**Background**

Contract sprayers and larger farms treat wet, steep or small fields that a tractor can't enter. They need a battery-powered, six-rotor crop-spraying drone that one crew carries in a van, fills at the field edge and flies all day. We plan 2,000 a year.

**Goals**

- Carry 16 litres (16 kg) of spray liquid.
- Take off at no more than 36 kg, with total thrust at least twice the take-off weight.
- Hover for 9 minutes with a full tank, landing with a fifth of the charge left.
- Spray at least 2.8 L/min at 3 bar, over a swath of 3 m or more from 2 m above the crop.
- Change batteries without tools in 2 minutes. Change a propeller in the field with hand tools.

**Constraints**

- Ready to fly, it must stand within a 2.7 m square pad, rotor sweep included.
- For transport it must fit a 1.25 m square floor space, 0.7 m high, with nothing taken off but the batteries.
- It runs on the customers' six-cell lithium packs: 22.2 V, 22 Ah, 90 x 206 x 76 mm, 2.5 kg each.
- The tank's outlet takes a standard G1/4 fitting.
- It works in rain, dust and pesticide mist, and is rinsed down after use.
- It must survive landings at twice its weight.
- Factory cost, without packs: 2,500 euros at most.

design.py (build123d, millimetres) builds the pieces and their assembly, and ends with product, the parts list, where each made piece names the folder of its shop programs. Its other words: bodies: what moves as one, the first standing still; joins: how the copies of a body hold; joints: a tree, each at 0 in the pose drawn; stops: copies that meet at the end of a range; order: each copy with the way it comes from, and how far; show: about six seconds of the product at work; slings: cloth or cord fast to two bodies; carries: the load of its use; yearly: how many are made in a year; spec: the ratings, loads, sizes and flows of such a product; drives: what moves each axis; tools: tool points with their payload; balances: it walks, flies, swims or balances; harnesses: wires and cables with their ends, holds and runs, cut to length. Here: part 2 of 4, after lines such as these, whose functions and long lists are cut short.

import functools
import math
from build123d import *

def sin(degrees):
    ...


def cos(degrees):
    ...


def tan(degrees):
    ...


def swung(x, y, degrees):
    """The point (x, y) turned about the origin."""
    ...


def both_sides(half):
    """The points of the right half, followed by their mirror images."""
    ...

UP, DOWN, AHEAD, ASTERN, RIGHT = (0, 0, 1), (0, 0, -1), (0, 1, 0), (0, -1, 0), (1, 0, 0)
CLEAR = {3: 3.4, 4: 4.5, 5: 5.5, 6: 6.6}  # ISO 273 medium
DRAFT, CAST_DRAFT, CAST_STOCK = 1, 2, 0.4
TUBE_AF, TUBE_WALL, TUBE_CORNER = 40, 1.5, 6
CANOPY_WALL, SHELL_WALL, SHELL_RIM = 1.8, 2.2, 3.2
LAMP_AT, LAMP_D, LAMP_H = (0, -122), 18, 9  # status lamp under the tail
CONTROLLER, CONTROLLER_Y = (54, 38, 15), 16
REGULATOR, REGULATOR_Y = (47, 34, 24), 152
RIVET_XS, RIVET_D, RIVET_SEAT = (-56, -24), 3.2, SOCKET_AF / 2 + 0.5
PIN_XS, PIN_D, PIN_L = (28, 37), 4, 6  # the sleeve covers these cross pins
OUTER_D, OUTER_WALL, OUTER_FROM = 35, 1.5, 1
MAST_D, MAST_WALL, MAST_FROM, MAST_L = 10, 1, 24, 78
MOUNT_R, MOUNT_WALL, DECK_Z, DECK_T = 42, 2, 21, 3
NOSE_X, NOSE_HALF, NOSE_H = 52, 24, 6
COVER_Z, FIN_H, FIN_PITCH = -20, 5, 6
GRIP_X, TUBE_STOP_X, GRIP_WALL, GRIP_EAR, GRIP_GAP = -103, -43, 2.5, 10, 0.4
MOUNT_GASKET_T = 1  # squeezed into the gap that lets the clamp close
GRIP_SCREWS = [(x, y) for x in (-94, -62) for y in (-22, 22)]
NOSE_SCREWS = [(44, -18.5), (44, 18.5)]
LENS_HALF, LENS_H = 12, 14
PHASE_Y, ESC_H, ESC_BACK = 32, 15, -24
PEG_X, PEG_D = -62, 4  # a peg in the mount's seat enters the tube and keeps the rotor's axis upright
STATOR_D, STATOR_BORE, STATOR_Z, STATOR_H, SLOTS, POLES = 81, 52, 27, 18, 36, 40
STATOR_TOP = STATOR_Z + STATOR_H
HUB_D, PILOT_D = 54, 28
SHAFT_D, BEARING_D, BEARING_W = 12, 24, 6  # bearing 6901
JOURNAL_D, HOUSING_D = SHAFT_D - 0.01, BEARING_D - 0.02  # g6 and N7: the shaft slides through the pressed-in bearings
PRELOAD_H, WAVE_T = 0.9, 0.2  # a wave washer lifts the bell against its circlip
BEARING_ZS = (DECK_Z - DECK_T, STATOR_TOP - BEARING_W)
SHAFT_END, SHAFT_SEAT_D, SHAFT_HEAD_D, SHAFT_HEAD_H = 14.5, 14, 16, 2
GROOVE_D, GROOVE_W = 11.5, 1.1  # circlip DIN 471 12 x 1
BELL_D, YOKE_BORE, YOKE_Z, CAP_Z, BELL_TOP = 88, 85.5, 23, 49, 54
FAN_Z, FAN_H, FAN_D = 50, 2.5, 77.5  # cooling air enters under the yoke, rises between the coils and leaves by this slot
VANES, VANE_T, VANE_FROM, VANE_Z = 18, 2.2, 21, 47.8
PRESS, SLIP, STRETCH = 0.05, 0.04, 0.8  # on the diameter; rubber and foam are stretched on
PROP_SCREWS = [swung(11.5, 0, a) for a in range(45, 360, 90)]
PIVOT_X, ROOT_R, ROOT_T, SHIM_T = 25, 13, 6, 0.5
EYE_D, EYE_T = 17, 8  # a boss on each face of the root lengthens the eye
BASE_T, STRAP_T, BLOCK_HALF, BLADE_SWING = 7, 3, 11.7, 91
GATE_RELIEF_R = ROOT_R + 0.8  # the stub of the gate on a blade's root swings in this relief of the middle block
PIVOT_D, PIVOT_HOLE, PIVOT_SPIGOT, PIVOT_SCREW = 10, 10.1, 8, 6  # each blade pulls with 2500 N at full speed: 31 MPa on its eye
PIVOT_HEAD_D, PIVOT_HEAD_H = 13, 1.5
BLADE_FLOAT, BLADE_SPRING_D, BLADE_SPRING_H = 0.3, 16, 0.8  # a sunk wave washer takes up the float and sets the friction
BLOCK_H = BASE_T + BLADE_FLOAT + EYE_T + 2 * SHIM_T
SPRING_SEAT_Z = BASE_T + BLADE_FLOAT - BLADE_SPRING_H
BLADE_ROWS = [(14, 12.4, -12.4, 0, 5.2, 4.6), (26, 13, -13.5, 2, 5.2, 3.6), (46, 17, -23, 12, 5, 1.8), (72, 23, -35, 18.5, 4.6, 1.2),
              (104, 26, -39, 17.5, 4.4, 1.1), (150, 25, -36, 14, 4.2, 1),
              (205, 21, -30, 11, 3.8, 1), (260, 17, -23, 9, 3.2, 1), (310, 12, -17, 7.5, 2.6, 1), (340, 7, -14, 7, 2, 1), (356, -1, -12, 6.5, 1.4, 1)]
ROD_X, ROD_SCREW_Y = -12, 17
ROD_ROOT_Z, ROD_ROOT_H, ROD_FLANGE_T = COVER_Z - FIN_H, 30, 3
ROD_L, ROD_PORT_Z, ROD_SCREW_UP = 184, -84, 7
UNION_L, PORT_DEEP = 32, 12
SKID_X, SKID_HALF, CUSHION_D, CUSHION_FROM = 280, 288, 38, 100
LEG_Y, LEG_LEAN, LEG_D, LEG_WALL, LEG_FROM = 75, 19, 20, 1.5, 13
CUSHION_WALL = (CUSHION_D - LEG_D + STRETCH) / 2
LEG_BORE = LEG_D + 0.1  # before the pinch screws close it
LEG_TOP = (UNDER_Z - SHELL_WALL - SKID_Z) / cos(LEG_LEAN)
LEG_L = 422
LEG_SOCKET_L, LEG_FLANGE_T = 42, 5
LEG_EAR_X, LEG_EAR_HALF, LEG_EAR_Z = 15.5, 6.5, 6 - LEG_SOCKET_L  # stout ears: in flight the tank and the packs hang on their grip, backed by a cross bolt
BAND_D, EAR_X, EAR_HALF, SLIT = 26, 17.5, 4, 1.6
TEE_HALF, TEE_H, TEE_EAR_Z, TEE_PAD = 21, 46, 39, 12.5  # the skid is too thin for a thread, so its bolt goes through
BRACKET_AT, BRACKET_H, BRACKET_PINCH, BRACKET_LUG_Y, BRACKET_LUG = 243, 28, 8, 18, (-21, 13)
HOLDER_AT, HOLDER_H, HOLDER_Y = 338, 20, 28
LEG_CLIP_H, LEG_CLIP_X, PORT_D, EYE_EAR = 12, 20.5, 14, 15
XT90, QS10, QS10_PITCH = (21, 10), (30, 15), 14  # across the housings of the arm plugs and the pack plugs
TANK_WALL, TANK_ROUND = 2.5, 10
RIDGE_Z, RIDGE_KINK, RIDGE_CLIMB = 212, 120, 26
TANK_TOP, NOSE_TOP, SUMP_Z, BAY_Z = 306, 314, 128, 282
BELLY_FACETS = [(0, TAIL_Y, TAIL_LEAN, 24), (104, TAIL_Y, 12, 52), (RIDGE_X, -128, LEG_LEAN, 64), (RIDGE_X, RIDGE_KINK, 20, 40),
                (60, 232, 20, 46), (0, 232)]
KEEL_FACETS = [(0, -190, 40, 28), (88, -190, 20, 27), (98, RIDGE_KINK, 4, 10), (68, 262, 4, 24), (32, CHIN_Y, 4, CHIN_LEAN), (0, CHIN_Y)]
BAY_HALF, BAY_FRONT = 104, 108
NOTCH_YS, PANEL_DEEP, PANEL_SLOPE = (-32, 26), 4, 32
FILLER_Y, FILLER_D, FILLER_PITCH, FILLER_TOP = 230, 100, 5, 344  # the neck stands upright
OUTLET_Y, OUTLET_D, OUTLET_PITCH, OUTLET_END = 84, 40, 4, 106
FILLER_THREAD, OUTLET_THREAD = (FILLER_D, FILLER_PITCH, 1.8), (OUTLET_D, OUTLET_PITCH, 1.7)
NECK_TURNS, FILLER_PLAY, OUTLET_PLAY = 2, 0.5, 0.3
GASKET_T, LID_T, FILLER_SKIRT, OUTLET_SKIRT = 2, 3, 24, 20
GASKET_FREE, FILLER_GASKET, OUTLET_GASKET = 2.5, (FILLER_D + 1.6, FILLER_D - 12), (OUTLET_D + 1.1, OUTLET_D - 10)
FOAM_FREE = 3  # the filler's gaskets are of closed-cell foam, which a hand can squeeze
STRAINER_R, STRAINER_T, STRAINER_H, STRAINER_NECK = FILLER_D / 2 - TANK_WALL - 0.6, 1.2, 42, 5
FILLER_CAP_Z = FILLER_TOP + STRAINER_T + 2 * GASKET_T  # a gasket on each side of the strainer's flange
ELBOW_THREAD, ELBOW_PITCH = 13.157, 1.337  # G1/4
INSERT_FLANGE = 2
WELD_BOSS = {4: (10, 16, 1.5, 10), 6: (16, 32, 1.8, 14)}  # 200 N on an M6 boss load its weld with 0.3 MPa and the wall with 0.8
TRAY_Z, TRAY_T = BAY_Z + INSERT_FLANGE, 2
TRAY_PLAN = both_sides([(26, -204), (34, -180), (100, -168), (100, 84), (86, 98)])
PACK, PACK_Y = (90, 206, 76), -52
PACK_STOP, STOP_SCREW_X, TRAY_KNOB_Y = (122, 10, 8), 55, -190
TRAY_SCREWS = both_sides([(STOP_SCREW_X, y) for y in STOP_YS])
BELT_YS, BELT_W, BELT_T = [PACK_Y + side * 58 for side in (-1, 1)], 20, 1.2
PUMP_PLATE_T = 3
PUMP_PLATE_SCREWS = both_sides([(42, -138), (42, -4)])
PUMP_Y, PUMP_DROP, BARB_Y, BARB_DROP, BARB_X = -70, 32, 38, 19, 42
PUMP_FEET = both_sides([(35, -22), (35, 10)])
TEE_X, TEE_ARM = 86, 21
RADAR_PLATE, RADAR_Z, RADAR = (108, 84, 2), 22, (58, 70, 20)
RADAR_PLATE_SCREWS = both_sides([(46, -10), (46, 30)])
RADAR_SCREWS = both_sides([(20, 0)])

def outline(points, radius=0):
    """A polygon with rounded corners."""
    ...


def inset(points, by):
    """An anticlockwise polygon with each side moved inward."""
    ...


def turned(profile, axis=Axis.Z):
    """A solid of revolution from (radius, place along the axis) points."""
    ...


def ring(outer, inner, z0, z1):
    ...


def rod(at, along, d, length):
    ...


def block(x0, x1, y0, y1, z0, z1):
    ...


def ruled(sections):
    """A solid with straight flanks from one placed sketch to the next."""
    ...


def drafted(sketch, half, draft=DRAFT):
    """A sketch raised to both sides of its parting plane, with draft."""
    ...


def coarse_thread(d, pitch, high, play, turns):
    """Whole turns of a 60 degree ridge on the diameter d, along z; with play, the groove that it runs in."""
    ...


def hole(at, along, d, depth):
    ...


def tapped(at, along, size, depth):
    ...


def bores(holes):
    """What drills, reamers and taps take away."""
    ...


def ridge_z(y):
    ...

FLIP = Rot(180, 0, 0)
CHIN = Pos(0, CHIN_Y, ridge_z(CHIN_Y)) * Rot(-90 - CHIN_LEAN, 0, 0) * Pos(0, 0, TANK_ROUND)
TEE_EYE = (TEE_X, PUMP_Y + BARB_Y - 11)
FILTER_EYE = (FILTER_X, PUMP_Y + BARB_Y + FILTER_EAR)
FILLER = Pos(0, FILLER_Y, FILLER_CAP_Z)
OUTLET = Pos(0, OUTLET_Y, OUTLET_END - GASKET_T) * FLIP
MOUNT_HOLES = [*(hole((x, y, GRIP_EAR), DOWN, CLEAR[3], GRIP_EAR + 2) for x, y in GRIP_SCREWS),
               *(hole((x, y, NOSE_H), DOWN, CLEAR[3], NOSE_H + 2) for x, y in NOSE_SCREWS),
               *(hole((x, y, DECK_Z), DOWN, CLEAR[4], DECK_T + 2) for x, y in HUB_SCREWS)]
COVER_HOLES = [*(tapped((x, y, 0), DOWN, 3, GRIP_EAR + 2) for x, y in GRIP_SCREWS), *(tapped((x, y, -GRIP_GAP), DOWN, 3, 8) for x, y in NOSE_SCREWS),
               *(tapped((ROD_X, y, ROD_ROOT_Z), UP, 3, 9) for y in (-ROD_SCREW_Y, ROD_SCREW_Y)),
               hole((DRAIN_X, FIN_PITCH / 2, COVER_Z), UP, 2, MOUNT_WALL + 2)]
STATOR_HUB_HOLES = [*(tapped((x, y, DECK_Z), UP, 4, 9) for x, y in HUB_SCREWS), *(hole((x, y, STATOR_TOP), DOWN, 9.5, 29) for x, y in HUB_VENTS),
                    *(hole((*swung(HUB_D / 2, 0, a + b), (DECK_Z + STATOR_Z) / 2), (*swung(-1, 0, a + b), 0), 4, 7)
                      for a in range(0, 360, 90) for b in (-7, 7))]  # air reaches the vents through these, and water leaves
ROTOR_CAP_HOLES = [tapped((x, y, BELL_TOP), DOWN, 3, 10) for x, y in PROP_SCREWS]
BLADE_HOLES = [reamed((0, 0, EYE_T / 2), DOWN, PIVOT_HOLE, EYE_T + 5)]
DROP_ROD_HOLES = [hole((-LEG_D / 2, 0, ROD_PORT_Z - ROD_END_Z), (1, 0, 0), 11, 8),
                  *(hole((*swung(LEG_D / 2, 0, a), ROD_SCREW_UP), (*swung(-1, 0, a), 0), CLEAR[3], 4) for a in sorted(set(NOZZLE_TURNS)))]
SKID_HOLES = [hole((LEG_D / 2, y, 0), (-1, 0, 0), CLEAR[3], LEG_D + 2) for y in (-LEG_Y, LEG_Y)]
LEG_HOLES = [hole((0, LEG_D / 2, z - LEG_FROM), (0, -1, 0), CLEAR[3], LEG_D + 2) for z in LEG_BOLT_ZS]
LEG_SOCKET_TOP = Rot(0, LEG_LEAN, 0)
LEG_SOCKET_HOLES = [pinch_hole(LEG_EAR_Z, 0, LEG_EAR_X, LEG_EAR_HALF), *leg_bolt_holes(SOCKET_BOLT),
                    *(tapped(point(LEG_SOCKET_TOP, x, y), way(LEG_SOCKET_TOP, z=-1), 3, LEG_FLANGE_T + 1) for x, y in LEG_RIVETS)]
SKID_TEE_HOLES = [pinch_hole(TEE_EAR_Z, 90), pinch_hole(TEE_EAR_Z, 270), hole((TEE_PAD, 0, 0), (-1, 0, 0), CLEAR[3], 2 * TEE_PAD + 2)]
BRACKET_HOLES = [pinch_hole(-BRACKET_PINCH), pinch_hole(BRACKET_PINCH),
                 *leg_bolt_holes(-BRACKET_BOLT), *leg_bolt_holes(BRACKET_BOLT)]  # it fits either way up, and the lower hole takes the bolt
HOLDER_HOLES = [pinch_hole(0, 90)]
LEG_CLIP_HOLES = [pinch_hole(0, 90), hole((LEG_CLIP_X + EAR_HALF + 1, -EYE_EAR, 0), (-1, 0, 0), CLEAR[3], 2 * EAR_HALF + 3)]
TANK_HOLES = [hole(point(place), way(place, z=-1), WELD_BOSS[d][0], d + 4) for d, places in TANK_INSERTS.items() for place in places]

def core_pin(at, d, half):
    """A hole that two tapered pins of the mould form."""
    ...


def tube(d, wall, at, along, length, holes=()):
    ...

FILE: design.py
# Propulsion unit

def mount_plan(by):
    with BuildSketch() as plan:
        Circle(MOUNT_R - by)
        with Locations((NOSE_X / 2, 0)):
            RectangleRounded(NOSE_X - 2 * by, 2 * (LENS_HALF + 5 - by if by else NOSE_HALF), 7 - 3 * by)
        if not by:
            RectangleRounded(24, 2 * MOUNT_R + 1, 3)
    return plan.sketch


def drum(r, high, draft, edge):
    with BuildPart() as solid:
        Cone(r, r - high * tan(draft), high, align=(Align.CENTER, Align.CENTER, Align.MIN))
        fillet(solid.faces().sort_by(Axis.Z)[-1].edges(), edge)
    return solid.part


def grip_half():
    """The upper half of the clamp on the arm tube, before its seat is cut."""
    r = OUTER_D / 2 + GRIP_WALL
    bands = [p for x in range(-86, -66, 5) for p in ((r, x - 1.3), (r + 2, x - 0.9), (r + 2, x + 0.9), (r, x + 1.3))]
    with BuildPart() as grip:
        add(turned([(0, GRIP_X - 1), (r, GRIP_X), *bands, (r, -34), (0, -34)], Axis.X))
        split(bisect_by=Plane.XY.offset(GRIP_GAP))
        with BuildSketch(Plane.XY.offset(GRIP_GAP)):
            with Locations(*((x, 0) for x, y in GRIP_SCREWS if y > 0)):
                SlotCenterToCenter(2 * GRIP_SCREWS[1][1], 8, rotation=90)
        extrude(amount=GRIP_EAR - GRIP_GAP, taper=CAST_DRAFT)
    return grip.part


def grip_seat():
    return turned([(0, GRIP_X - 2), (OUTER_D / 2 + 1, GRIP_X - 2), (OUTER_D / 2, GRIP_X + 1), (OUTER_D / 2, TUBE_STOP_X), (14.5, TUBE_STOP_X + 0.3),
                   (14.5, -30), (0, -30)], Axis.X)


def make_motor_mount(machined=True):
    with BuildPart() as mount:
        add(drum(MOUNT_R, DECK_Z + CAST_STOCK, CAST_DRAFT, 1.5))
        with BuildSketch():
            with Locations((NOSE_X / 2, 0)):
                RectangleRounded(NOSE_X, 2 * NOSE_HALF, 7)
        extrude(amount=NOSE_H, taper=CAST_DRAFT)
        add(grip_half())
        add(drum(MOUNT_R - MOUNT_WALL, DECK_Z - DECK_T, 3, 1.5), mode=Mode.SUBTRACT)
        with BuildSketch():
            with Locations((38, 0)):
                RectangleRounded(17, 26, 2)
        extrude(amount=NOSE_H - MOUNT_WALL, taper=5, mode=Mode.SUBTRACT)
        add(grip_seat(), mode=Mode.SUBTRACT)
        with Locations((PEG_X, 0, OUTER_D / 2)):
            add(turned([(0, -2), (PEG_D / 2 - 0.5, -2), (PEG_D / 2 - 0.08, -1.5), (PEG_D / 2 + 0.03, 0.5), (0, 0.5)]))
        split(bisect_by=Plane.XY.offset(GRIP_GAP))
        with BuildSketch(Plane.XY.offset(DECK_Z - DECK_T)):  # way for the phase leads
            with Locations((0, PHASE_Y)):
                SlotOverall(19, 8)
            Circle(PILOT_D / 2 - 0.3)
        extrude(amount=DECK_T + 1, taper=5, mode=Mode.SUBTRACT)
        if machined:
            add([rod((0, 0, DECK_Z), UP, 2 * MOUNT_R, 1), rod((0, 0, DECK_Z), DOWN, PILOT_D, DECK_T), *bores(MOUNT_HOLES)], mode=Mode.SUBTRACT)
    return mount.part


def make_mount_cover(drilled=True):
    with BuildPart() as cover:
        extrude(FLIP * mount_plan(0), amount=-COVER_Z, taper=CAST_DRAFT)
        add(FLIP * grip_half())
        extrude(FLIP * mount_plan(MOUNT_WALL), amount=-COVER_Z - MOUNT_WALL, taper=2.5, mode=Mode.SUBTRACT)
        add(grip_seat(), mode=Mode.SUBTRACT)
        with Locations(*NOSE_SCREWS):
            add(turned([(0, 0), (3.4, 0), (4.2, COVER_Z + 1), (0, COVER_Z + 1)]))
        with BuildSketch(Plane((0, 0, COVER_Z), x_dir=(1, 0, 0), z_dir=DOWN)):  # cooling fins under the controller
            for k in range(-5, 6):
                with Locations((2, k * FIN_PITCH)):
                    Rectangle(2 * math.sqrt(35 ** 2 - (k * FIN_PITCH) ** 2), 2.2)
        extrude(amount=FIN_H, taper=4)
        with Locations((ROD_X, -ROD_SCREW_Y), (ROD_X, ROD_SCREW_Y)):
            add(turned([(0, COVER_Z), (4.6, COVER_Z), (4.3, ROD_ROOT_Z), (0, ROD_ROOT_Z)]))
        extrude(Plane.YZ.offset(NOSE_X - 4) * outline(both_sides([(LENS_HALF, -LENS_H), (LENS_HALF + 0.6, 0)])), amount=5, mode=Mode.SUBTRACT)
        split(bisect_by=Plane.XY.offset(-GRIP_GAP), keep=Keep.BOTTOM)
        if drilled:
            add(bores(COVER_HOLES), mode=Mode.SUBTRACT)
    return cover.part


def make_mount_gasket():
    with BuildPart() as gasket:
        with BuildSketch():
            add(mount_plan(0))
            Circle(MOUNT_R - MOUNT_WALL - 1, mode=Mode.SUBTRACT)
            Rectangle(60, OUTER_D, align=(Align.MAX, Align.CENTER), mode=Mode.SUBTRACT)
            with Locations(*NOSE_SCREWS):
                Circle(CLEAR[3] / 2, mode=Mode.SUBTRACT)
        extrude(amount=-MOUNT_GASKET_T)
    return gasket.part


def make_lamp_lens():
    half = [(1.8, 9.5), (-4.8, 10.3), (-4.8, 13.6), (-3.3, 13.6), (-3.3, LENS_HALF - 0.1), (0.05, LENS_HALF - 0.1), (0.05, 16), (2, 16), (4, 11)]
    with BuildPart() as lens:
        extrude(outline([*half, *((x, -y) for x, y in reversed(half))]), amount=LENS_H - GRIP_GAP, taper=0.6)
    return lens.part


def stator_hub_profile():
    """Outside and bore, each from the foot up."""
    foot, seat, pilot, barrel = BEARING_ZS[0], HOUSING_D / 2, (PILOT_D - SLIP) / 2, (STATOR_BORE - SLIP) / 2
    outside = [(pilot - 0.4, foot), (pilot, foot + 0.4), (pilot, DECK_Z), (HUB_D / 2, DECK_Z), (HUB_D / 2, STATOR_Z), (barrel, STATOR_Z),
               (barrel, STATOR_TOP - 0.6), (barrel - 0.6, STATOR_TOP)]
    inside = [(seat + 0.4, foot), (seat, foot + 0.4), (seat, foot + BEARING_W), (seat - 1.5, foot + BEARING_W), (seat - 1.5, BEARING_ZS[1]),
              (seat, BEARING_ZS[1]), (seat, STATOR_TOP - 0.4), (seat + 0.4, STATOR_TOP)]
    return outside, inside


def make_stator_hub():
    outside, inside = stator_hub_profile()
    with BuildPart() as hub:
        add(turned(outside + inside[::-1]))
        add(bores(STATOR_HUB_HOLES), mode=Mode.SUBTRACT)
    return hub.part


SPIGOT_Z, CAP_BOSS_Z = STATOR_TOP + 0.5, STATOR_TOP + PRELOAD_H


def rotor_shaft_profile():
    r, seat, head = JOURNAL_D / 2, (SHAFT_SEAT_D + PRESS) / 2, SHAFT_HEAD_D / 2 - SLIP / 2
    return [(r - 0.6, SHAFT_END), (r, SHAFT_END + 0.6), (r, CAP_BOSS_Z), (seat - 0.2, CAP_BOSS_Z), (seat, CAP_BOSS_Z + 0.6), (seat, BELL_TOP),
            (head, BELL_TOP), (head, BELL_TOP + SHAFT_HEAD_H)]


def make_rotor_shaft():
    with BuildPart() as shaft:
        add(turned([(0, SHAFT_END), *rotor_shaft_profile(), (0, BELL_TOP + SHAFT_HEAD_H)]))
        add(ring(SHAFT_D + 1, GROOVE_D, BEARING_ZS[0] - GROOVE_W, BEARING_ZS[0]), mode=Mode.SUBTRACT)
    return shaft.part


def make_rotor_cap(machined=True):
    """A closed lid over a centrifugal fan; a groove in the rim opens the passages between the vanes."""
    spigot, bore, ceiling = (YOKE_BORE + 2 * PRESS) / 2, SHAFT_SEAT_D / 2, FAN_Z + FAN_H
    dish = [(15.5, CAP_BOSS_Z), (16.5, ceiling), (FAN_D / 2 + 0.5, ceiling), (FAN_D / 2 + 0.9, SPIGOT_Z)]
    with BuildPart() as cap:
        if machined:
            add(turned([(bore, CAP_BOSS_Z), *dish, (spigot - 0.3, SPIGOT_Z), (spigot, SPIGOT_Z + 0.6), (spigot, CAP_Z), (BELL_D / 2, CAP_Z),
                        (BELL_D / 2, BELL_TOP - 0.5), (BELL_D / 2 - 0.5, BELL_TOP), (bore + 0.4, BELL_TOP), (bore, BELL_TOP - 0.4)]))
        else:
            add(turned([(bore - 0.4, CAP_BOSS_Z), *dish, (BELL_D / 2 + 0.4, SPIGOT_Z), (BELL_D / 2 + 0.7, BELL_TOP + CAST_STOCK),
                        (bore - 0.9, BELL_TOP + CAST_STOCK)]))
        with BuildSketch(Plane((0, 0, ceiling), x_dir=RIGHT, z_dir=DOWN)):
            with PolarLocations(VANE_FROM, VANES):
                Rectangle(FAN_D / 2 + 2 - VANE_FROM, VANE_T, align=(Align.MIN, Align.CENTER))
        extrude(amount=ceiling - VANE_Z, taper=3)
        if machined:
            add([ring(BELL_D + 2, FAN_D, FAN_Z, ceiling), *bores(ROTOR_CAP_HOLES)], mode=Mode.SUBTRACT)
    return cap.part


def make_rotor_yoke():
    return turned([(YOKE_BORE / 2, YOKE_Z), (BELL_D / 2, YOKE_Z), (BELL_D / 2, CAP_Z - 0.3), (BELL_D / 2 - 0.3, CAP_Z), (YOKE_BORE / 2 + 0.4, CAP_Z),
                   (YOKE_BORE / 2, CAP_Z - 0.4)])


def hub_plan():
    with BuildSketch() as plan:
        SlotCenterToCenter(2 * PIVOT_X, 2 * ROOT_R)
        Circle(SHAFT_HEAD_D / 2, mode=Mode.SUBTRACT)
        with Locations(*PROP_SCREWS):
            Circle(CLEAR[3] / 2, mode=Mode.SUBTRACT)
    return plan.sketch


def make_propeller_hub():
    with BuildPart() as hub:
        extrude(hub_plan(), amount=BLOCK_H)
        with PolarLocations(0, 2):  # the blades swing over these steps, until they meet the middle block
            add([block(BLOCK_HALF, 40, -20, 20, BASE_T, BLOCK_H), rod((PIVOT_X, 0, BASE_T), UP, 2 * GATE_RELIEF_R, BLOCK_H)], mode=Mode.SUBTRACT)
        with PolarLocations(PIVOT_X, 2):  # seats for a pin, its head and a wave washer
            add([rod((0, 0, 0), UP, PIVOT_D, BASE_T), rod((0, 0, 0), UP, PIVOT_HEAD_D + 1, PIVOT_HEAD_H),
                 rod((0, 0, SPRING_SEAT_Z), UP, BLADE_SPRING_D + 1, BLADE_SPRING_H)], mode=Mode.SUBTRACT)
    return hub.part


PIVOT_TOP, PIVOT_TAPPED = BLOCK_H + STRAP_T - 0.3, 12


def blade_pin_profile():
    """From the spigot in the strap, over the blade's journal and the seat in the hub, to the head."""
    spigot, journal, seat, head = (PIVOT_SPIGOT - SLIP) / 2, (PIVOT_D - SLIP) / 2, (PIVOT_D + PRESS) / 2, PIVOT_HEAD_D / 2
    return [(spigot - 0.3, PIVOT_TOP), (spigot, PIVOT_TOP - 0.3), (spigot, BLOCK_H), (journal - 0.2, BLOCK_H), (journal, BLOCK_H - 0.4),
            (journal, SPRING_SEAT_Z), (seat, SPRING_SEAT_Z - 0.4), (seat, PIVOT_HEAD_H), (head, PIVOT_HEAD_H), (head, 0.1)]


def make_blade_pin():
    with BuildPart() as pin:
        add(turned([(0, PIVOT_TOP), *blade_pin_profile(), (0, 0.1)]))
        add(bores([dict(tapped((0, 0, PIVOT_TOP), DOWN, PIVOT_SCREW, PIVOT_TAPPED), depth=PIVOT_TOP)]), mode=Mode.SUBTRACT)
    return pin.part


def make_hub_strap(finished=True):
    with BuildPart() as strap:
        extrude(hub_plan(), amount=STRAP_T)
        with PolarLocations(PIVOT_X, 2):
            Hole((PIVOT_SPIGOT if finished else PIVOT_SPIGOT - 1) / 2)
    return strap.part


def blade_section(x, lead, trail, angle, thick, land):
    """Points of the upper and the lower face, from the leading edge back."""
    upper, lower = [], []
    for u, full in ((0, 0), (0.06, 0.5), (0.16, 0.85), (0.32, 1), (0.55, 0.82), (0.8, 0.42), (1, 0)):
        y = lead + u * (trail - lead)
        camber = (y - (lead + trail) / 2) * tan(angle) + 2.4 * (thick - land) * u * (1 - u) * min(angle / 6, 1)
        half = (land + full * (thick - land)) / 2
        upper.append(Vector(x, y, camber + half))
        lower.append(Vector(x, y, camber - half))
    return upper, lower


def make_blade_ccw(drilled=True):
    sections = []
    for row in BLADE_ROWS:
        upper, lower = blade_section(*row)
        steps = [(upper[0].Y - p.Y) / (upper[0].Y - upper[-1].Y) for p in upper]
        sections.append(Wire([Edge.make_spline(upper, parameters=steps), Edge.make_line(upper[-1], lower[-1]),
                              Edge.make_spline(lower, parameters=steps), Edge.make_line(lower[0], upper[0])]))
    with BuildPart() as blade:
        with BuildSketch(mode=Mode.PRIVATE) as root:
            Circle(ROOT_R)
            Rectangle(ROOT_R + 4, 2 * ROOT_R, align=(Align.MIN, Align.CENTER))
        extrude(root.sketch, amount=ROOT_T / 2, both=True)
        Cylinder(EYE_D / 2, EYE_T)
        add(Solid.make_loft(sections))
        add(bores(BLADE_HOLES) if drilled else core_pin((0, 0), PIVOT_D - 0.3, EYE_T / 2), mode=Mode.SUBTRACT)
    return blade.part


def make_blade_cw(drilled=True):
    with BuildPart() as blade:
        add(make_blade_ccw(drilled))
        mirror(about=Plane.XZ, mode=Mode.REPLACE)
    return blade.part


# Spray drop

def make_rod_root():
    with BuildPart() as root:
        with BuildSketch(Plane.XY.offset(-ROD_FLANGE_T)):
            Circle(ROD_SCREW_Y + 5)
            with Locations((0, -ROD_SCREW_Y), (0, ROD_SCREW_Y)):
                Circle(CLEAR[3] / 2, mode=Mode.SUBTRACT)
        extrude(amount=ROD_FLANGE_T)
        add(turned([(LEG_D / 2 + 0.03, -ROD_FLANGE_T), (13, -ROD_FLANGE_T), (12.3, -ROD_ROOT_H), (LEG_D / 2 + 0.3, -ROD_ROOT_H)]))
        gusset = ruled([Pos(0, 0, z) * outline([(11.5, -half), (reach, -half), (reach, half), (11.5, half)])
                        for z, reach, half in ((-ROD_FLANGE_T, 21, 1.2), (-16, 13, 0.9))])
        add([Rot(0, 0, a + b) * gusset for a in (0, 180) for b in (-45, 0, 45)])
    return root.part


def make_drop_rod():
    return tube(LEG_D, LEG_WALL, (0, 0, 0), UP, ROD_L, DROP_ROD_HOLES)


# Landing gear

def band_plan(turn=0, more=None):
    """A slit band round a leg, with two ears for its pinch screw."""
    with BuildSketch() as plan:
        Circle(BAND_D / 2)
        Rectangle(EAR_X + 5, 2 * EAR_HALF, rotation=turn, align=(Align.MIN, Align.CENTER))
        if more:
            add(more)
        Circle(LEG_D / 2, mode=Mode.SUBTRACT)
        Rectangle(30, SLIT, rotation=turn, align=(Align.MIN, Align.CENTER), mode=Mode.SUBTRACT)
    return plan.sketch


LEG_SEAT = LEG_FROM + LEG_L - LEG_TOP


def make_leg_socket(machined=True):
    mouth = -LEG_SOCKET_L
    flange = [(-19, -22), (14, -22), (19, -6), (19, 6), (14, 22), (-19, 22)]
    with BuildPart() as socket:
        add(turned([(0, mouth), (BAND_D / 2 - 0.3, mouth), (BAND_D / 2 + 0.7, 8), (0, 8)]))
        add(ruled([Pos(0, 0, z) * outline([(0, -half), (reach, -half), (reach, half), (0, half)])
                   for z, reach, half in ((mouth, LEG_EAR_X + 4.5, LEG_EAR_HALF - 0.15), (8, LEG_EAR_X + 5.5, LEG_EAR_HALF + 0.7))]))
        split(bisect_by=Plane(LEG_SOCKET_TOP), keep=Keep.BOTTOM)
        add(ruled([LEG_SOCKET_TOP * outline(flange, 4), Pos(0, 0, -LEG_FLANGE_T / cos(LEG_LEAN)) * LEG_SOCKET_TOP * outline(inset(flange, 0.3), 4)]))
        add(turned([(0, mouth), (LEG_D / 2 - 0.2, mouth), (LEG_D / 2 - 1.1, LEG_SEAT - 0.3), (7.5, LEG_SEAT - 0.3), (8.4, 8), (0, 8)]),
            mode=Mode.SUBTRACT)
        extrude(Plane.YZ * outline(both_sides([(1.6, mouth), (1, LEG_SEAT - 2)])), amount=30, mode=Mode.SUBTRACT)
        if machined:
            add([rod((0, 0, mouth), UP, LEG_BORE, LEG_SEAT - mouth), *bores(LEG_SOCKET_HOLES)], mode=Mode.SUBTRACT)
    return socket.part


def make_leg():
    return tube(LEG_D, LEG_WALL, (0, 0, 0), UP, LEG_L, LEG_HOLES)


def make_skid():
    return tube(LEG_D, LEG_WALL, (0, -SKID_HALF, 0), (0, 1, 0), 2 * SKID_HALF, SKID_HOLES)


def make_skid_cushion():
    return tube(CUSHION_D, CUSHION_WALL, (0, 0, 0), UP, SKID_HALF - CUSHION_FROM)


def tee_seat():
    """The leg's seat as moulded, and the slits that let it close."""
    r, top = LEG_D / 2, TEE_H + 30
    with BuildPart() as seat:
        add(turned([(0, 2), (r - 1.4, 2), (r - 1.2, LEG_FROM), (r - 0.5, LEG_FROM), (r + 0.1, top), (0, top)]))
        extrude(Plane.XZ * outline(both_sides([(SLIT / 2, TEE_H - 20), (SLIT / 2 + 0.5, top)])), amount=26, both=True)
    return seat.part


def make_skid_tee(machined=True):
    r = LEG_D / 2
    with BuildPart() as tee:
        add(Rot(90, 0, 0) * turned([(0, -TEE_HALF), (13.2, 0.4 - TEE_HALF), (13.2, TEE_HALF - 0.4), (0, TEE_HALF)]))
        add(rod((0, 0, 0), UP, BAND_D, TEE_H))
        ears = outline(both_sides([(EAR_X + 5, TEE_EAR_Z - 6), (EAR_X + 5, TEE_EAR_Z + 6)]), 3)
        add(Plane.YZ * drafted(ears, EAR_HALF))
        with PolarLocations(0, 2):  # seats for the cross bolt and its nut
            add(turned([(0, TEE_PAD), (4, TEE_PAD), (4.5, TEE_PAD + 2), (0, TEE_PAD + 2)], Axis.X), mode=Mode.SUBTRACT)
        add(Rot(90, 0, 0) * turned([(0, -TEE_HALF), (r + 0.35, -TEE_HALF), (r + 0.13, 0), (r + 0.35, TEE_HALF), (0, TEE_HALF)]), mode=Mode.SUBTRACT)
        add(tee_seat(), mode=Mode.SUBTRACT)
        if machined:
            add([rod((0, 0, LEG_FROM), UP, LEG_BORE, TEE_H), *bores(SKID_TEE_HOLES)], mode=Mode.SUBTRACT)
    return tee.part


def make_tank_bracket(drilled=True):
    inner, outer = BRACKET_LUG
    with BuildPart() as bracket:
        add(drafted(band_plan(), BRACKET_H / 2, 0.6))
        for x in (-9, 6):  # webs to the lug
            add(drafted(outline([(x, 9.5), (x + 3, 9.5), (x + 3, BRACKET_LUG_Y), (x, BRACKET_LUG_Y)]), 6))
        with Locations((0, BRACKET_LUG_Y, 0)):
            add(turned([(0, inner), (7.5, inner), (7.5, inner + 3), (6.5, inner + 5), (6.5, outer), (0, outer)], Axis.X))
            add(turned([(0, inner), (CLEAR[6] / 2 + 0.2, inner), (CLEAR[6] / 2, -4), (CLEAR[6] / 2 + 0.2, outer), (0, outer)], Axis.X),
                mode=Mode.SUBTRACT)
        if drilled:
            add(bores(BRACKET_HOLES), mode=Mode.SUBTRACT)
    return bracket.part


def plug_pocket():
    wide, thick = QS10
    return ruled([Plane.YZ.offset(x) * Pos(-HOLDER_Y, 0) * outline(both_sides([(wide / 2 + play, side * (thick / 2 + play)) for side in (-1, 1)]))
                  for x, play in ((-9, 0.02), (9, 0.2))])


def make_plug_holder(drilled=True):
    with BuildPart() as holder:
        add(drafted(band_plan(90, outline(both_sides([(8, -HOLDER_Y - QS10[0] / 2 - 2.5), (8, -9)]))), HOLDER_H / 2, 0.6))
        add(plug_pocket(), mode=Mode.SUBTRACT)
        if drilled:
            add(bores(HOLDER_HOLES), mode=Mode.SUBTRACT)
    return holder.part


def make_leg_clip(drilled=True):
    with BuildSketch() as eye:  # a second slit band, for a hose tee or the aerial
        with Locations((LEG_CLIP_X, 0)):
            Circle(PORT_D / 2 + 2.5)
            Rectangle(12, 12, align=(Align.MAX, Align.CENTER))
            Rectangle(2 * EAR_HALF, EYE_EAR + 4.5, align=(Align.CENTER, Align.MAX))
            Circle(PORT_D / 2, mode=Mode.SUBTRACT)
            Rectangle(SLIT, 30, align=(Align.CENTER, Align.MAX), mode=Mode.SUBTRACT)
    with BuildPart() as clip:
        add(drafted(band_plan(90, eye.sketch), LEG_CLIP_H / 2, 0.6))
        if drilled:
            add(bores(LEG_CLIP_HOLES), mode=Mode.SUBTRACT)
    return clip.part


# Tank

def faceted(facets, bottom, top, wall):
    """A hull of flat facets that lean in from the ridge, with all edges rounded."""
    with BuildPart() as hull:
        add(block(-300, 300, -400, 400, bottom + TANK_ROUND, top - TANK_ROUND))
        for (x0, y0, above, below), (x1, y1, *_) in zip(facets, facets[1:]):
            for side in (1, -1) if y0 != y1 else (1,):
                a, b = Vector(side * x0, y0, ridge_z(y0)), Vector(side * x1, y1, ridge_z(y1))
                along = (b - a).normalized() * side
                out = along.cross(Vector(UP)).normalized()
                for lean in (above, -below):
                    split(bisect_by=Plane(a, z_dir=out * cos(lean) + out.cross(along) * sin(lean)), keep=Keep.BOTTOM)
        offset(amount=TANK_ROUND - wall, kind=Kind.ARC)
    return hull.part


def trough(x, y0, y1, floor, wall):
    """A hollow in the tank's top, with sloping sides."""
    with BuildPart() as hollow:
        extrude(Pos(0, 0, floor + 5) * outline(both_sides([(x, y0), (x, y1)])), amount=60, taper=-20)
        offset(amount=5 + wall, kind=Kind.ARC)
    return hollow.part


def panel(plan, wall):
    """A shallow recess under z = 0 with sloping edges, from the plan of its floor."""
    floor = wall * tan(PANEL_SLOPE / 2)
    return ruled([Pos(0, 0, up - PANEL_DEEP - wall) * outline(inset(plan, -floor - up / tan(PANEL_SLOPE)), 8 + floor + up / tan(PANEL_SLOPE))
                  for up in (0, PANEL_DEEP + 1)])


def flank_panels(wall):
    """Flutes that run up each flank: one between the legs, one in the rear quarter."""
    flutes = []
    for k, half, top in ((1, 14, 64), (2, (NOTCH_YS[1] - NOTCH_YS[0]) / 2 - 8, 130)):
        (x0, y0, lean, _), (x1, y1, *_) = BELLY_FACETS[k:k + 2]
        place = Pos((x0 + x1) / 2, (y0 + y1) / 2, RIDGE_Z) * Rot(0, 0, math.degrees(math.atan2(y1 - y0, x1 - x0))) * Rot(90 - lean, 0, 0)
        flutes.append(place * Pos(0, 0, TANK_ROUND) * panel(both_sides([(half, 20), (half, top)]), wall))
    return flutes + [flute.mirror(Plane.YZ) for flute in flutes]


@functools.cache
def tank_body(wall, past):
    """The tank's skin, or the room inside it; both necks run on by past."""
    filler, outlet, slope = FILLER_D / 2 - wall, OUTLET_D / 2 - wall, 0.4 * wall
    with BuildPart() as body:
        add(faceted(BELLY_FACETS, 158, TANK_TOP, wall))
        add(faceted(KEEL_FACETS, SUMP_Z, NOSE_TOP, wall))
        fillet(body.edges(Select.NEW), 3 + wall)
        add(trough(BAY_HALF, -260, BAY_FRONT, BAY_Z, wall), mode=Mode.SUBTRACT)
        fillet(body.edges(Select.NEW), 6 - wall)
        add(trough(220, *NOTCH_YS, TANK_TOP - 12, wall), mode=Mode.SUBTRACT)
        fillet(body.edges(Select.NEW), 5 - wall)
        add([*flank_panels(wall), CHIN * panel(both_sides([(26, 62), (42, 80), (44, 142)]), wall)], mode=Mode.SUBTRACT)
        add(Pos(0, 152, NOSE_TOP) * FLIP * panel(both_sides([(10, -13), (10, 13)]), -wall))  # raised pad behind the neck
        with Locations((0, FILLER_Y)):
            add(turned([(0, NOSE_TOP - 3), (filler + 6 - slope, NOSE_TOP - 3), (filler, NOSE_TOP + 3 - slope), (filler, FILLER_TOP + past),
                        (0, FILLER_TOP + past)]))
        with Locations((0, OUTLET_Y)):
            add(turned([(0, SUMP_Z + 3), (outlet + 6 - slope, SUMP_Z + 3), (outlet, SUMP_Z - 3 + slope), (outlet, OUTLET_END - past),
                        (0, OUTLET_END - past)]))
        for cap, skirt, size, play in () if wall else ((FILLER, FILLER_SKIRT, FILLER_THREAD, FILLER_PLAY),
                                                       (OUTLET, OUTLET_SKIRT, OUTLET_THREAD, OUTLET_PLAY)):
            for turn in coarse_thread(*size, 0, range(NECK_TURNS)):
                add(cap * Pos(0, 0, -skirt - 0.7 * play) * turn)  # the gasket pushes the cap onto one flank
    return body.part


def make_tank():
    with BuildPart() as tank:
        add(tank_body(0, 0))
        add(tank_body(TANK_WALL, 1), mode=Mode.SUBTRACT)
        add(bores(TANK_HOLES), mode=Mode.SUBTRACT)
    return tank.part

def screw_cap(size, play, skirt, grips, grip_w, grip_h, threaded):
    """A ribbed cap; its origin is the middle of the face that bears on the gasket."""
    r = size[0] / 2 + play
    with BuildPart() as cap:
        add(turned([(0, 0), (r, 0), (r + (skirt - 1) * tan(0.55), 1 - skirt), (r + 0.8, -skirt),
                    (r + LID_T + 0.4, -skirt), (r + LID_T - 0.2, LID_T - 1.5), (r + LID_T - 1.6, LID_T), (0, LID_T)]))
        for turn in coarse_thread(*size, play, range(-1, NECK_TURNS + 1)) if threaded else []:
            add(Pos(0, 0, -skirt) * turn, mode=Mode.SUBTRACT)
        with PolarLocations(r + LID_T, grips, start_angle=90):
            add(ruled([Pos(0, 0, z) * outline([(-1, -half), (high, 1 - half), (high, half - 1), (-1, half)])
                       for z, high, half in ((-skirt, grip_h, grip_w / 2), (0, grip_h - 1, grip_w / 2 - 0.4))]))
    return cap.part


VENT_D, VENT_H, VENT_BORE = 14, 10, 2.5


def make_filler_cap(threaded=True):
    with BuildPart() as cap:
        add(screw_cap(FILLER_THREAD, FILLER_PLAY, FILLER_SKIRT, 18, 5, 5, threaded))
        add(turned([(0, LID_T), (VENT_D / 2 + 0.2, LID_T), (VENT_D / 2, LID_T + VENT_H), (0, LID_T + VENT_H)]))
        add(turned([(40, LID_T), (43, LID_T), (42.5, LID_T + 1), (40.5, LID_T + 1)]))
        with BuildSketch(Plane.XY.offset(LID_T)):
            with PolarLocations(27, 3, start_angle=30):
                Rectangle(22, 2)
        extrude(amount=1)
        add(turned([(0, 0), (4.7, 0), (4.5, VENT_H + 0.5), (VENT_BORE / 2, VENT_H + 0.5), (VENT_BORE / 2, LID_T + VENT_H), (0, LID_T + VENT_H)]),
            mode=Mode.SUBTRACT)  # air follows the liquid in here
    return cap.part


OUTLET_BOSS = 8


def make_outlet_cap(threaded=True):
    with BuildPart() as cap:
        add(screw_cap(OUTLET_THREAD, OUTLET_PLAY, OUTLET_SKIRT, 12, 4, 2, threaded))
        add(turned([(0, LID_T), (10.2, LID_T), (10, OUTLET_BOSS), (0, OUTLET_BOSS)]))
        add(rod((0, 0, 0), UP, ELBOW_THREAD, OUTLET_BOSS) if threaded else turned([(0, 0), (5.7, 0), (5.5, OUTLET_BOSS), (0, OUTLET_BOSS)]),
            mode=Mode.SUBTRACT)
    return cap.part


def make_filler_gasket():
    return ring(*FILLER_GASKET, -FOAM_FREE, 0)


def make_outlet_gasket():
    return ring(*OUTLET_GASKET, -GASKET_FREE, 0)


def make_strainer_gasket():
    return ring(FILLER_D, 2 * STRAINER_R - STRETCH, -FOAM_FREE, 0)


def make_strainer():
    r, floor = STRAINER_R, -STRAINER_H
    with BuildPart() as strainer:
        add(turned([(0, floor), (r - 8, floor), (r - 0.1, -STRAINER_NECK), (r, 0), (FILLER_D / 2 - 0.4, 0), (FILLER_D / 2 - 0.4, STRAINER_T),
                    (r - STRAINER_T, STRAINER_T), (r - 0.1 - STRAINER_T, -STRAINER_NECK), (r - 8 - STRAINER_T, floor + STRAINER_T),
                    (0, floor + STRAINER_T)]))
        with BuildSketch(Plane.XY.offset(floor)):
            with PolarLocations(23, 24):
                Rectangle(22, 1.2)
        extrude(amount=STRAINER_T, mode=Mode.SUBTRACT)
    return strainer.part


def make_battery_plate():
    with BuildPart() as plate:
        with BuildSketch():
            add(outline(TRAY_PLAN, 6))
            with Locations(*TRAY_SCREWS, (0, TRAY_KNOB_Y)):
                Circle(CLEAR[4] / 2, mode=Mode.SUBTRACT)
            for side in (-1, 1):  # herringbone vents
                with Locations(*((side * 44, y) for y in range(-126, 60, 22))):
                    SlotOverall(58, 6, rotation=-side * 30, mode=Mode.SUBTRACT)
            with Locations(*((x, y) for x in (-PACK[0] - 1, 0, PACK[0] + 1) for y in (PACK_Y, *BELT_YS))):  # strap slots
                SlotOverall(BELT_W + 10, 5, rotation=90, mode=Mode.SUBTRACT)
        extrude(amount=TRAY_T)
    return plate.part


PACK_STOP_HOLES = [hole((x, 0, PACK_STOP[2] / 2), DOWN, CLEAR[4], PACK_STOP[2] + 2) for x in (-STOP_SCREW_X, STOP_SCREW_X)]


def make_pack_stop():
    with BuildPart() as stop:
        Box(*PACK_STOP)
        add(bores(PACK_STOP_HOLES), mode=Mode.SUBTRACT)
    return stop.part


PUMP_PLATE_HOLES = [tapped((x, y, 0), UP, 3, PUMP_PLATE_T + 1) for x, y in [*((x, PUMP_Y + y) for x, y in PUMP_FEET), TEE_EYE, FILTER_EYE]]


def make_pump_plate(drilled=True):
    with BuildPart() as plate:
        with BuildSketch():
            add(outline([(-56, -148), (56, -148), (56, -62), (TEE_X + 8, -52), (TEE_X + 8, -34), (56, -24), (56, 6), (-56, 6)], 5))
            with Locations(*PUMP_PLATE_SCREWS):
                Circle(CLEAR[4] / 2, mode=Mode.SUBTRACT)
            with Locations((0, PUMP_Y)):  # lightening window
                RectangleRounded(48, 120, 10, mode=Mode.SUBTRACT)
        extrude(amount=PUMP_PLATE_T)
        if drilled:
            add(bores(PUMP_PLATE_HOLES), mode=Mode.SUBTRACT)
    return plate.part


def make_radar_plate():
    wide, high, thick = RADAR_PLATE
    with BuildPart() as plate:
        with BuildSketch():
            RectangleRounded(wide, high, 5)
            with Locations(*RADAR_PLATE_SCREWS):
                Circle(CLEAR[4] / 2, mode=Mode.SUBTRACT)
            with Locations(*RADAR_SCREWS):
                Circle(CLEAR[3] / 2, mode=Mode.SUBTRACT)
            with GridLocations(70, 0, 2, 1):
                SlotOverall(66, 5, rotation=90, mode=Mode.SUBTRACT)
            with Locations(*both_sides([(46, 10), (46, -28)])):
                SlotOverall(18, 5, rotation=90, mode=Mode.SUBTRACT)
        extrude(amount=thick)
    return plate.part


TETHER_T, TETHER_W, TETHER_R, TETHER_REACH = 1.5, 16, 16.5, 58
TETHER_Z = FILLER_CAP_Z + LID_T + 1 - 2 * TETHER_R - TETHER_T
TETHER_EYES = (FILLER_D + 0.6, VENT_D + 0.6)


def tether_end(bore):
    with BuildSketch() as end:
        Circle(bore / 2 + 5)
        Rectangle(TETHER_W, TETHER_REACH, align=(Align.CENTER, Align.MIN))
        Circle(bore / 2, mode=Mode.SUBTRACT)
    return end.sketch


def make_cap_tether():
    with BuildPart() as tether:
        for bore, z in zip(TETHER_EYES, (0, 2 * TETHER_R + TETHER_T)):
            extrude(Pos(0, 0, z) * tether_end(bore), amount=TETHER_T, dir=UP)
        with BuildSketch(Plane.YZ):
            with Locations((TETHER_REACH, TETHER_R + TETHER_T)):
                Circle(TETHER_R + TETHER_T)
                Circle(TETHER_R, mode=Mode.SUBTRACT)
                Rectangle(30, 60, align=(Align.MIN, Align.CENTER), mode=Mode.INTERSECT)
        extrude(amount=TETHER_W / 2, both=True)
    return tether.part


# Standard parts

def socket_screw(d, length, head, key):
    top = head[-1][1]
    with BuildPart() as screw:
        add(turned([(0, -length), (0.38 * d, -length), (d / 2, 0.12 * d - length), (d / 2, 0), *head]))
        with BuildSketch(Plane.XY.offset(top)):
            RegularPolygon(key / 2, 6, major_radius=False)
        extrude(amount=-0.4 * d, mode=Mode.SUBTRACT)
    return screw.part


@functools.cache
def cap_screw(d, length):
    r = {3: 5.5, 4: 7, 5: 8.5, 6: 10}[d] / 2  # ISO 4762
    return socket_screw(d, length, [(r, 0), (r, 0.9 * d), (0.9 * r, d), (0, d)], max(d - 1, 2.5))


@functools.cache
def button_screw(d, length):
    r, high = {3: 5.7, 4: 7.6, 6: 10.5}[d] / 2, 0.55 * d  # ISO 7380
    return socket_screw(d, length, [(r, 0), (r, 0.2 * high), (0.8 * r, 0.65 * high), (0.48 * r, high), (0, high)], max((d + 1) / 2, d - 2))


@functools.cache
def lock_nut(d):
    flats, body, high = {3: (5.5, 2.4, 4), 4: (7, 3.2, 5), 5: (8, 4.7, 6.2)}[d]  # ISO 10511
    with BuildPart() as nut:
        with BuildSketch():
            RegularPolygon(flats / 2, 6, major_radius=False)
        extrude(amount=body)
        add(turned([(0, body), (0.47 * flats, body), (0.4 * flats, high), (0, high)]))
        Hole(d / 2)
    return nut.part


def make_tapping_screw():
    with BuildPart() as screw:
        add(turned([(0, -9.5), (0.3, -9.5), (1.45, -7.2), (1.45, 0), (2.75, 0), (2.75, 1.4), (1.8, 2.4), (0, 2.4)]))
        add([block(-1.4, 1.4, -0.35, 0.35, 1.1, 3), block(-0.35, 0.35, -1.4, 1.4, 1.1, 3)], mode=Mode.SUBTRACT)
    return screw.part


def make_dowel_pin():
    r = PIN_D / 2  # ISO 2338
    return turned([(0, 0), (r - 0.4, 0), (r, 0.4), (r, PIN_L - 0.4), (r - 0.4, PIN_L), (0, PIN_L)])


def make_blind_rivet():
    r, back = RIVET_D / 2, TUBE_AF / 2 - TUBE_WALL - RIVET_SEAT  # ISO 15977, as set
    return turned([(0, back - 4.4), (r - 0.3, back - 4.4), (2.3, back - 1.3), (2.2, back), (r, back), (r, 0), (3.35, 0), (3.35, 0.45), (2.1, 1.1),
                   (1, 1.3), (1, 0.4), (0, 0.4)])


def blind_insert(d, bored=True):
    """Its head stands proud of the boss, so that a screw clamps steel only."""
    length = WELD_BOSS[d][3] - 1.5
    with BuildPart() as insert:
        with BuildSketch(Plane.XY.offset(-length)):
            RegularPolygon(0.75 * d, 6, major_radius=False)
        extrude(amount=length - 3)
        add([rod((0, 0, -3), UP, 1.25 * d, 4), rod((0, 0, 1), UP, 2 * d + 1, INSERT_FLANGE - 1)])
        if bored:
            add(rod((0, 0, 1 - length), UP, d, length + INSERT_FLANGE), mode=Mode.SUBTRACT)
    return insert.part


def weld_boss(d):
    spigot, flange, thick, deep = WELD_BOSS[d]
    with BuildPart() as boss:
        add(turned([(0, -deep), (spigot / 2 - 1, -deep), (spigot / 2, 1 - deep), (spigot / 2, 0), (flange / 2, 0),
                    (flange / 2 - 1, thick), (0, thick)]))
        add(blind_insert(d, bored=False), mode=Mode.SUBTRACT)
    return boss.part


def bearing_rings():
    middle = BEARING_W / 2
    with BuildPart() as inner:
        add(ring(15.8, SHAFT_D, 0, BEARING_W))
        add(ring(17, 14.6, middle - 0.75, middle + 0.75), mode=Mode.SUBTRACT)
    with BuildPart() as outer:
        add([ring(BEARING_D, 16, 0, BEARING_W), ring(17, 14.8, middle - 0.7, middle + 0.7)])
    return inner.part, outer.part


def wave_washer(outer, inner, high):
    """Three waves, at their working height."""
    wave = (high - WAVE_T) / 2
    rims = [Edge.make_spline([(*swung(d / 2, 0, a), wave * (1 + cos(3 * a))) for a in range(0, 360, 10)], periodic=True) for d in (inner, outer)]
    with BuildPart() as washer:
        extrude(Face.make_surface_from_curves(*rims), amount=WAVE_T, dir=UP)
    return washer.part


def make_thumb_screw():
    with BuildPart() as screw:  # DIN 464 M4 x 10
        add(turned([(0, -10), (1.6, -10), (2, -9.6), (2, 0), (4, 0), (4, 6), (7.6, 6), (8, 6.4), (8, 9.1), (7.6, 9.5), (0, 9.5)]))
        with Locations((0, 0, 7.75)), PolarLocations(8, 36):
            Box(0.6, 0.6, 4, rotation=(0, 0, 45), mode=Mode.SUBTRACT)
    return screw.part


def grommet(d, bore, panel):
    r = d / 2  # a flange outside, and a tapered lip that springs out behind the panel
    return turned([(bore / 2 + 1, 2), (bore / 2, 1), (bore / 2, -panel - 1), (bore / 2 + 1, -panel - 2), (r, -panel - 2), (r + 1.2, -panel),
                   (r, -panel), (r, 0), (r + 3, 0), (r + 2, 2)])


def make_circlip():
    with BuildPart() as clip:
        with BuildSketch():
            with Locations((0, 0.35)):
                Circle(GROOVE_D / 2 + 1.45)
            with Locations((-3.35, -6.5), (3.35, -6.5)):
                Circle(1.7)
                Circle(0.85, mode=Mode.SUBTRACT)
            Circle(GROOVE_D / 2, mode=Mode.SUBTRACT)
            Rectangle(3.4, 12, align=(Align.CENTER, Align.MAX), mode=Mode.SUBTRACT)
        extrude(amount=1)
    return clip.part


def make_skid_plug():
    rib = LEG_D / 2 - LEG_WALL + PRESS
    ribs = [p for z in (-9.6, -7.2, -4.8, -2.4) for p in ((7.3, z), (rib, z), (rib, z + 0.9), (7.3, z + 0.9))]
    return turned([(0, 0), (6.1, 0), (6.1, -11), (7.3, -11), *ribs, (7.3, 0), (LEG_D / 2, 0), (LEG_D / 2, 2), (LEG_D / 2 - 1, 3), (0, 3)])


def make_push_on_washer():
    bite = VENT_D / 2 + 0.05
    return turned([(bite, 2.6), (10, 0), (14, 0), (14, 0.3), (10.1, 0.3), (bite, 3)])


# Bought units

YOKE_R, SHOE_R, TOOTH_W = 28.5, 39, 2.2


def make_stator_core():
    shoe = [(YOKE_R, -TOOTH_W / 2), (SHOE_R, -TOOTH_W / 2), (STATOR_D / 2 - 0.1, -2.7), (STATOR_D / 2 - 0.1, 2.7),
            (SHOE_R, TOOTH_W / 2), (YOKE_R, TOOTH_W / 2)]
    with BuildPart() as core:
        with BuildSketch(Plane.XY.offset(STATOR_Z)):
            add(outline([swung(x, y, 360 * k / SLOTS) for k in range(SLOTS) for x, y in shoe]))
            Circle(STATOR_BORE / 2, mode=Mode.SUBTRACT)
        extrude(amount=STATOR_H)
    return core.part


WINDING_Z = STATOR_Z - 2.5


def make_stator_winding():
    with BuildPart() as coil:
        with BuildSketch(Plane.YZ.offset(YOKE_R + 1.5)):
            with Locations((0, STATOR_Z + STATOR_H / 2)):
                Rectangle(TOOTH_W + 2.3, STATOR_H + 4)
                Rectangle(TOOTH_W, STATOR_H, mode=Mode.SUBTRACT)
        extrude(amount=SHOE_R - YOKE_R - 2)
    with BuildPart() as winding:
        add(ring(2 * PHASE_Y + 5, 2 * PHASE_Y - 4, WINDING_Z, WINDING_Z + 1))
        with PolarLocations(0, SLOTS):
            add(coil.part)
    return winding.part


def make_magnet_ring():
    face, back = STATOR_D / 2 + 0.4, YOKE_BORE / 2 - 0.03
    pole = [(back - 0.5, -2.8), (face, -2.8), (face, 2.8), (back - 0.5, 2.8)]
    with BuildPart() as magnets:
        with BuildSketch(Plane.XY.offset(STATOR_Z)):
            Circle(back)
            add(outline([swung(x, y, 360 * k / POLES) for k in range(POLES) for x, y in pole]), mode=Mode.SUBTRACT)
        extrude(amount=STATOR_H)
    return magnets.part


ESC_Z = COVER_Z + MOUNT_WALL


def make_speed_controller():
    with BuildPart() as unit:
        add(rod((0, 0, ESC_Z), UP, 74, ESC_H))
        split(bisect_by=Plane.YZ.offset(ESC_BACK))
        add([block(30, 44, -9, 9, ESC_Z + 5, ESC_Z + 14), *(rod((44, y, ESC_Z + 10), (1, 0, 0), 4, 2) for y in (-5, 0, 5))])  # navigation lamps
    return unit.part


def case(size, radius=3):
    with BuildPart() as box:
        with BuildSketch():
            RectangleRounded(size[0], size[1], radius)
        extrude(amount=size[2])
        chamfer(box.faces().sort_by(Axis.Z)[-1].edges(), 1)
    return box.part


SERVO_PORTS = {name: (x, 10) for name, x in zip(("M5", "M4", "M3", "pump", "level", "M2", "M1", "M6"), range(-21, 22, 6))}
DATA_PINS = {"radar": 4, "lamp": 4, "power": 6, "receiver": 4, "gnss": 4}
DATA_PORTS = {name: (x, -12) for name, x in zip(DATA_PINS, range(-20, 21, 10))}


def make_flight_controller():
    top = CONTROLLER[2]
    with BuildPart() as unit:
        add(case(CONTROLLER))
        add([block(x - 1.4, x + 1.4, y - 4, y + 4, top - 6, top) for x, y in SERVO_PORTS.values()], mode=Mode.SUBTRACT)  # 2.54 servo sockets
        for name, (x, y) in DATA_PORTS.items():  # JST GH sockets
            with Locations((x, y, top)):
                Box(1.25 * DATA_PINS[name] + 1.6, 4.6, 6, mode=Mode.SUBTRACT)
    return unit.part


def make_pump_regulator():
    with BuildPart() as unit:
        with BuildSketch():
            SlotOverall(66, 14)
            with GridLocations(57, 0, 2, 1):
                SlotOverall(7, 4, mode=Mode.SUBTRACT)
        extrude(amount=2.5)
        add(case(REGULATOR))
    return unit.part


def make_status_lamp():
    return turned([(0, -2), (6, -1.5), (LAMP_D / 2 - 0.1, 0), (LAMP_D / 2 - 0.1, SHELL_WALL), (13, SHELL_WALL), (13, LAMP_H), (0, LAMP_H)])


def make_gnss_puck():
    with BuildPart() as puck:
        with BuildSketch(Plane.XZ):
            with BuildLine():
                Polyline((0, 15), (0, 0), (MAST_D / 2 + 0.03, 0), (MAST_D / 2 + 0.03, -8), (7, -8), (9, -1), (30, 0))
                ThreePointArc((30, 0), (36, 6), (31, 11))
                RadiusArc((31, 11), (0, 15), -125)
            make_face()
        revolve(axis=Axis.Z)
    return puck.part


AERIAL_TOP = 9.5


def make_aerial():
    with BuildPart() as aerial:
        add(turned([(0, -14), (5.5, -14), (8, -9), (8, -LEG_CLIP_H / 2), (PORT_D / 2, -LEG_CLIP_H / 2), (PORT_D / 2, 8),
                    (4, AERIAL_TOP), (0, AERIAL_TOP)]))
        add(Pos(0, 0, -9) * Rot(0, -13, 0) * turned([(0, 0), (4, 0), (5, -30), (3, -118), (2, -120), (0, -120)]))
    return aerial.part


def make_radar():
    with BuildPart() as radar:
        add(case(RADAR, 6))
        add(block(-22, 22, -27, 27, RADAR[2], RADAR[2] + 1.5))
        add([rod((x, y, 0), UP, 3, 8) for x, y in RADAR_SCREWS], mode=Mode.SUBTRACT)
    return radar.part


PACK_ROUND = 12


def make_battery_pack():
    with BuildPart() as pack:
        Box(*PACK, align=(Align.CENTER, Align.CENTER, Align.MIN))
        fillet(pack.edges().filter_by(Axis.Y), PACK_ROUND)
        fillet(pack.faces().filter_by(Axis.Y).edges(), 4)
    return pack.part


def make_balance_lead():
    with BuildPart() as lead:
        extrude(Plane.YZ * outline([(0, 0), (-8, -2), (-13, -10), (-14, -24), (-12.4, -24), (-11.4, -10.5), (-7, -3.5), (0, -1.6)]), amount=7,
                both=True)
    return lead.part


def make_balance_plug():
    with BuildPart() as plug:
        add(block(-10, 10, -16, -10, -38, -20))
        add(make_balance_lead(), mode=Mode.SUBTRACT)
    return plug.part


def make_battery_strap():
    with BuildPart() as strap:
        with BuildSketch(Plane.XZ):
            for by, mode in ((BELT_T, Mode.ADD), (0, Mode.SUBTRACT)):
                loop = outline(both_sides([(PACK[0] + by, -TRAY_T - by), (PACK[0] + by, PACK[2] + by)])).face()
                add(loop.fillet_2d(PACK_ROUND + by, loop.vertices().group_by(Axis.Y)[-1]), mode=mode)
        extrude(amount=BELT_W / 2, both=True)
    return strap.part


SOCKET_BACK, PLUG_FACE, PLUG_BACK = 13, -10, -40


def qs10(x0, x1, nose):
    wide, thick = QS10
    half = thick / 2 - 1 + (PRESS / 2 if nose == Mode.ADD else 0)
    with BuildPart() as plug:
        extrude(Plane.YZ.offset(x0) * outline(both_sides([(thick / 2, -wide / 2), (thick / 2, wide / 2 - 3), (thick / 2 - 3, wide / 2)])),
                amount=x1 - x0)
        add(block(PLUG_FACE, PLUG_FACE + 14, -half, half, 1 - wide / 2, wide / 2 - 3), mode=nose)
    return plug.part


def along_y(profile):
    return Rot(-90, 0, 0) * turned(profile)


def pump_rotor(play=0):
    """Armature, shaft and the eccentric that works the diaphragm"""
    with BuildPart() as rotor:
        add(rod((0, -84, -PUMP_DROP), (0, 1, 0), 6 + play / 5, 112 + play))
        add(rod((0, -66 - play, -PUMP_DROP), (0, 1, 0), 34 + 2 * play, 56 + 2 * play))
        add(rod((1.5, 8 - play, -PUMP_DROP), (0, 1, 0), 16 + 16 * play, 10 + 2 * play))
    return rotor.part


def make_pump():
    head = both_sides([(27, -60), (27, -26), (19, -4)])
    with BuildPart() as pump:
        add(Pos(0, 0, -PUMP_DROP) * along_y([(0, -84), (9, -84), (10, -81), (25, -81), (28, -78), (28, -4), (30, -4), (30, 22), (0, 22)]))
        extrude(Plane.XZ.offset(-50) * outline(head, 9), amount=28)
        add(block(-20, 20, -26, 14, -12, 0))
        with BuildSketch():
            RectangleRounded(84, 44, 6)
            with Locations(*((x, y + 6) for x, y in PUMP_FEET)):
                Circle(CLEAR[3] / 2, mode=Mode.SUBTRACT)
        add(Pos(0, -6, -5) * extrude(amount=5, mode=Mode.PRIVATE))
        for side in (-1, 1):  # inlet and outlet barbs for 8 x 6 hose, and their valve galleries
            add(Pos(0, BARB_Y, -BARB_DROP) * Rot(0, 90 * side, 0) * turned([(0, 18), (5, 18), (5, 29), (3, 29), (3, 33), (3.6, 33), (3, 37),
                                                                            (3.6, 37), (2.8, BARB_X), (2.2, BARB_X), (2.2, 20), (0, 20)]))
            add(rod((9 * side, 49, -44), UP, 9, 31))
        extrude(Plane.XZ.offset(-55) * outline(both_sides([(17, -53), (17, -38)]), 7), amount=6)
        add(rod((-9, 50, -BARB_DROP), AHEAD, 13, 5))  # the round boss is on the inlet's side
        with Locations(*((x, 50, z) for x, z in [(0, -8), *both_sides([(20, -28), (21, -54)])])):  # five cross-recessed cover screws
            add(along_y([(0, 0), (3, 0), (3, 1.4), (2, 2.4), (0, 2.4)]))
            add([block(-1.5, 1.5, 1, 3, -0.4, 0.4), block(-0.4, 0.4, 1, 3, -1.5, 1.5)], mode=Mode.SUBTRACT)
        add(pump_rotor(0.5), mode=Mode.SUBTRACT)
    return pump.part


def port(length, hose, d=PORT_D):
    """One leg of a push-in fitting, along z from the fitting's middle."""
    return turned([(0, 0), (d / 2 - 1.5, 0), (d / 2 - 1.5, 5), (d / 2, 7.5), (d / 2, length - 3), (hose / 2 + 1, length - 3),
                   (hose / 2 + 1, length - 1.5), (d / 2 - 0.3, length - 1.5), (d / 2 - 0.3, length), (0, length)])


def push_in_tee(run, eye=False):
    """The run lies along y; the 8 mm branch points down."""
    legs = [(Rot(90, 0, 0), run), (Rot(-90, 0, 0), run), (FLIP, 8)]
    with BuildPart() as tee:
        Box(12, 12, 12)
        add([turn * port(TEE_ARM, hose) for turn, hose in legs])
        if eye:
            add(block(-5, 5, -4.5, 4.5, 5, 15.5))
            add(rod((-5, 0, 11), (1, 0, 0), 3.2, 10), mode=Mode.SUBTRACT)
        add([rod((0, -TEE_ARM, 0), (0, 1, 0), 5.5, 2 * TEE_ARM), rod((0, 0, 0), DOWN, 5, TEE_ARM),
             *(turn * rod((0, 0, TEE_ARM), DOWN, hose, PORT_DEEP) for turn, hose in legs)], mode=Mode.SUBTRACT)
    return tee.part
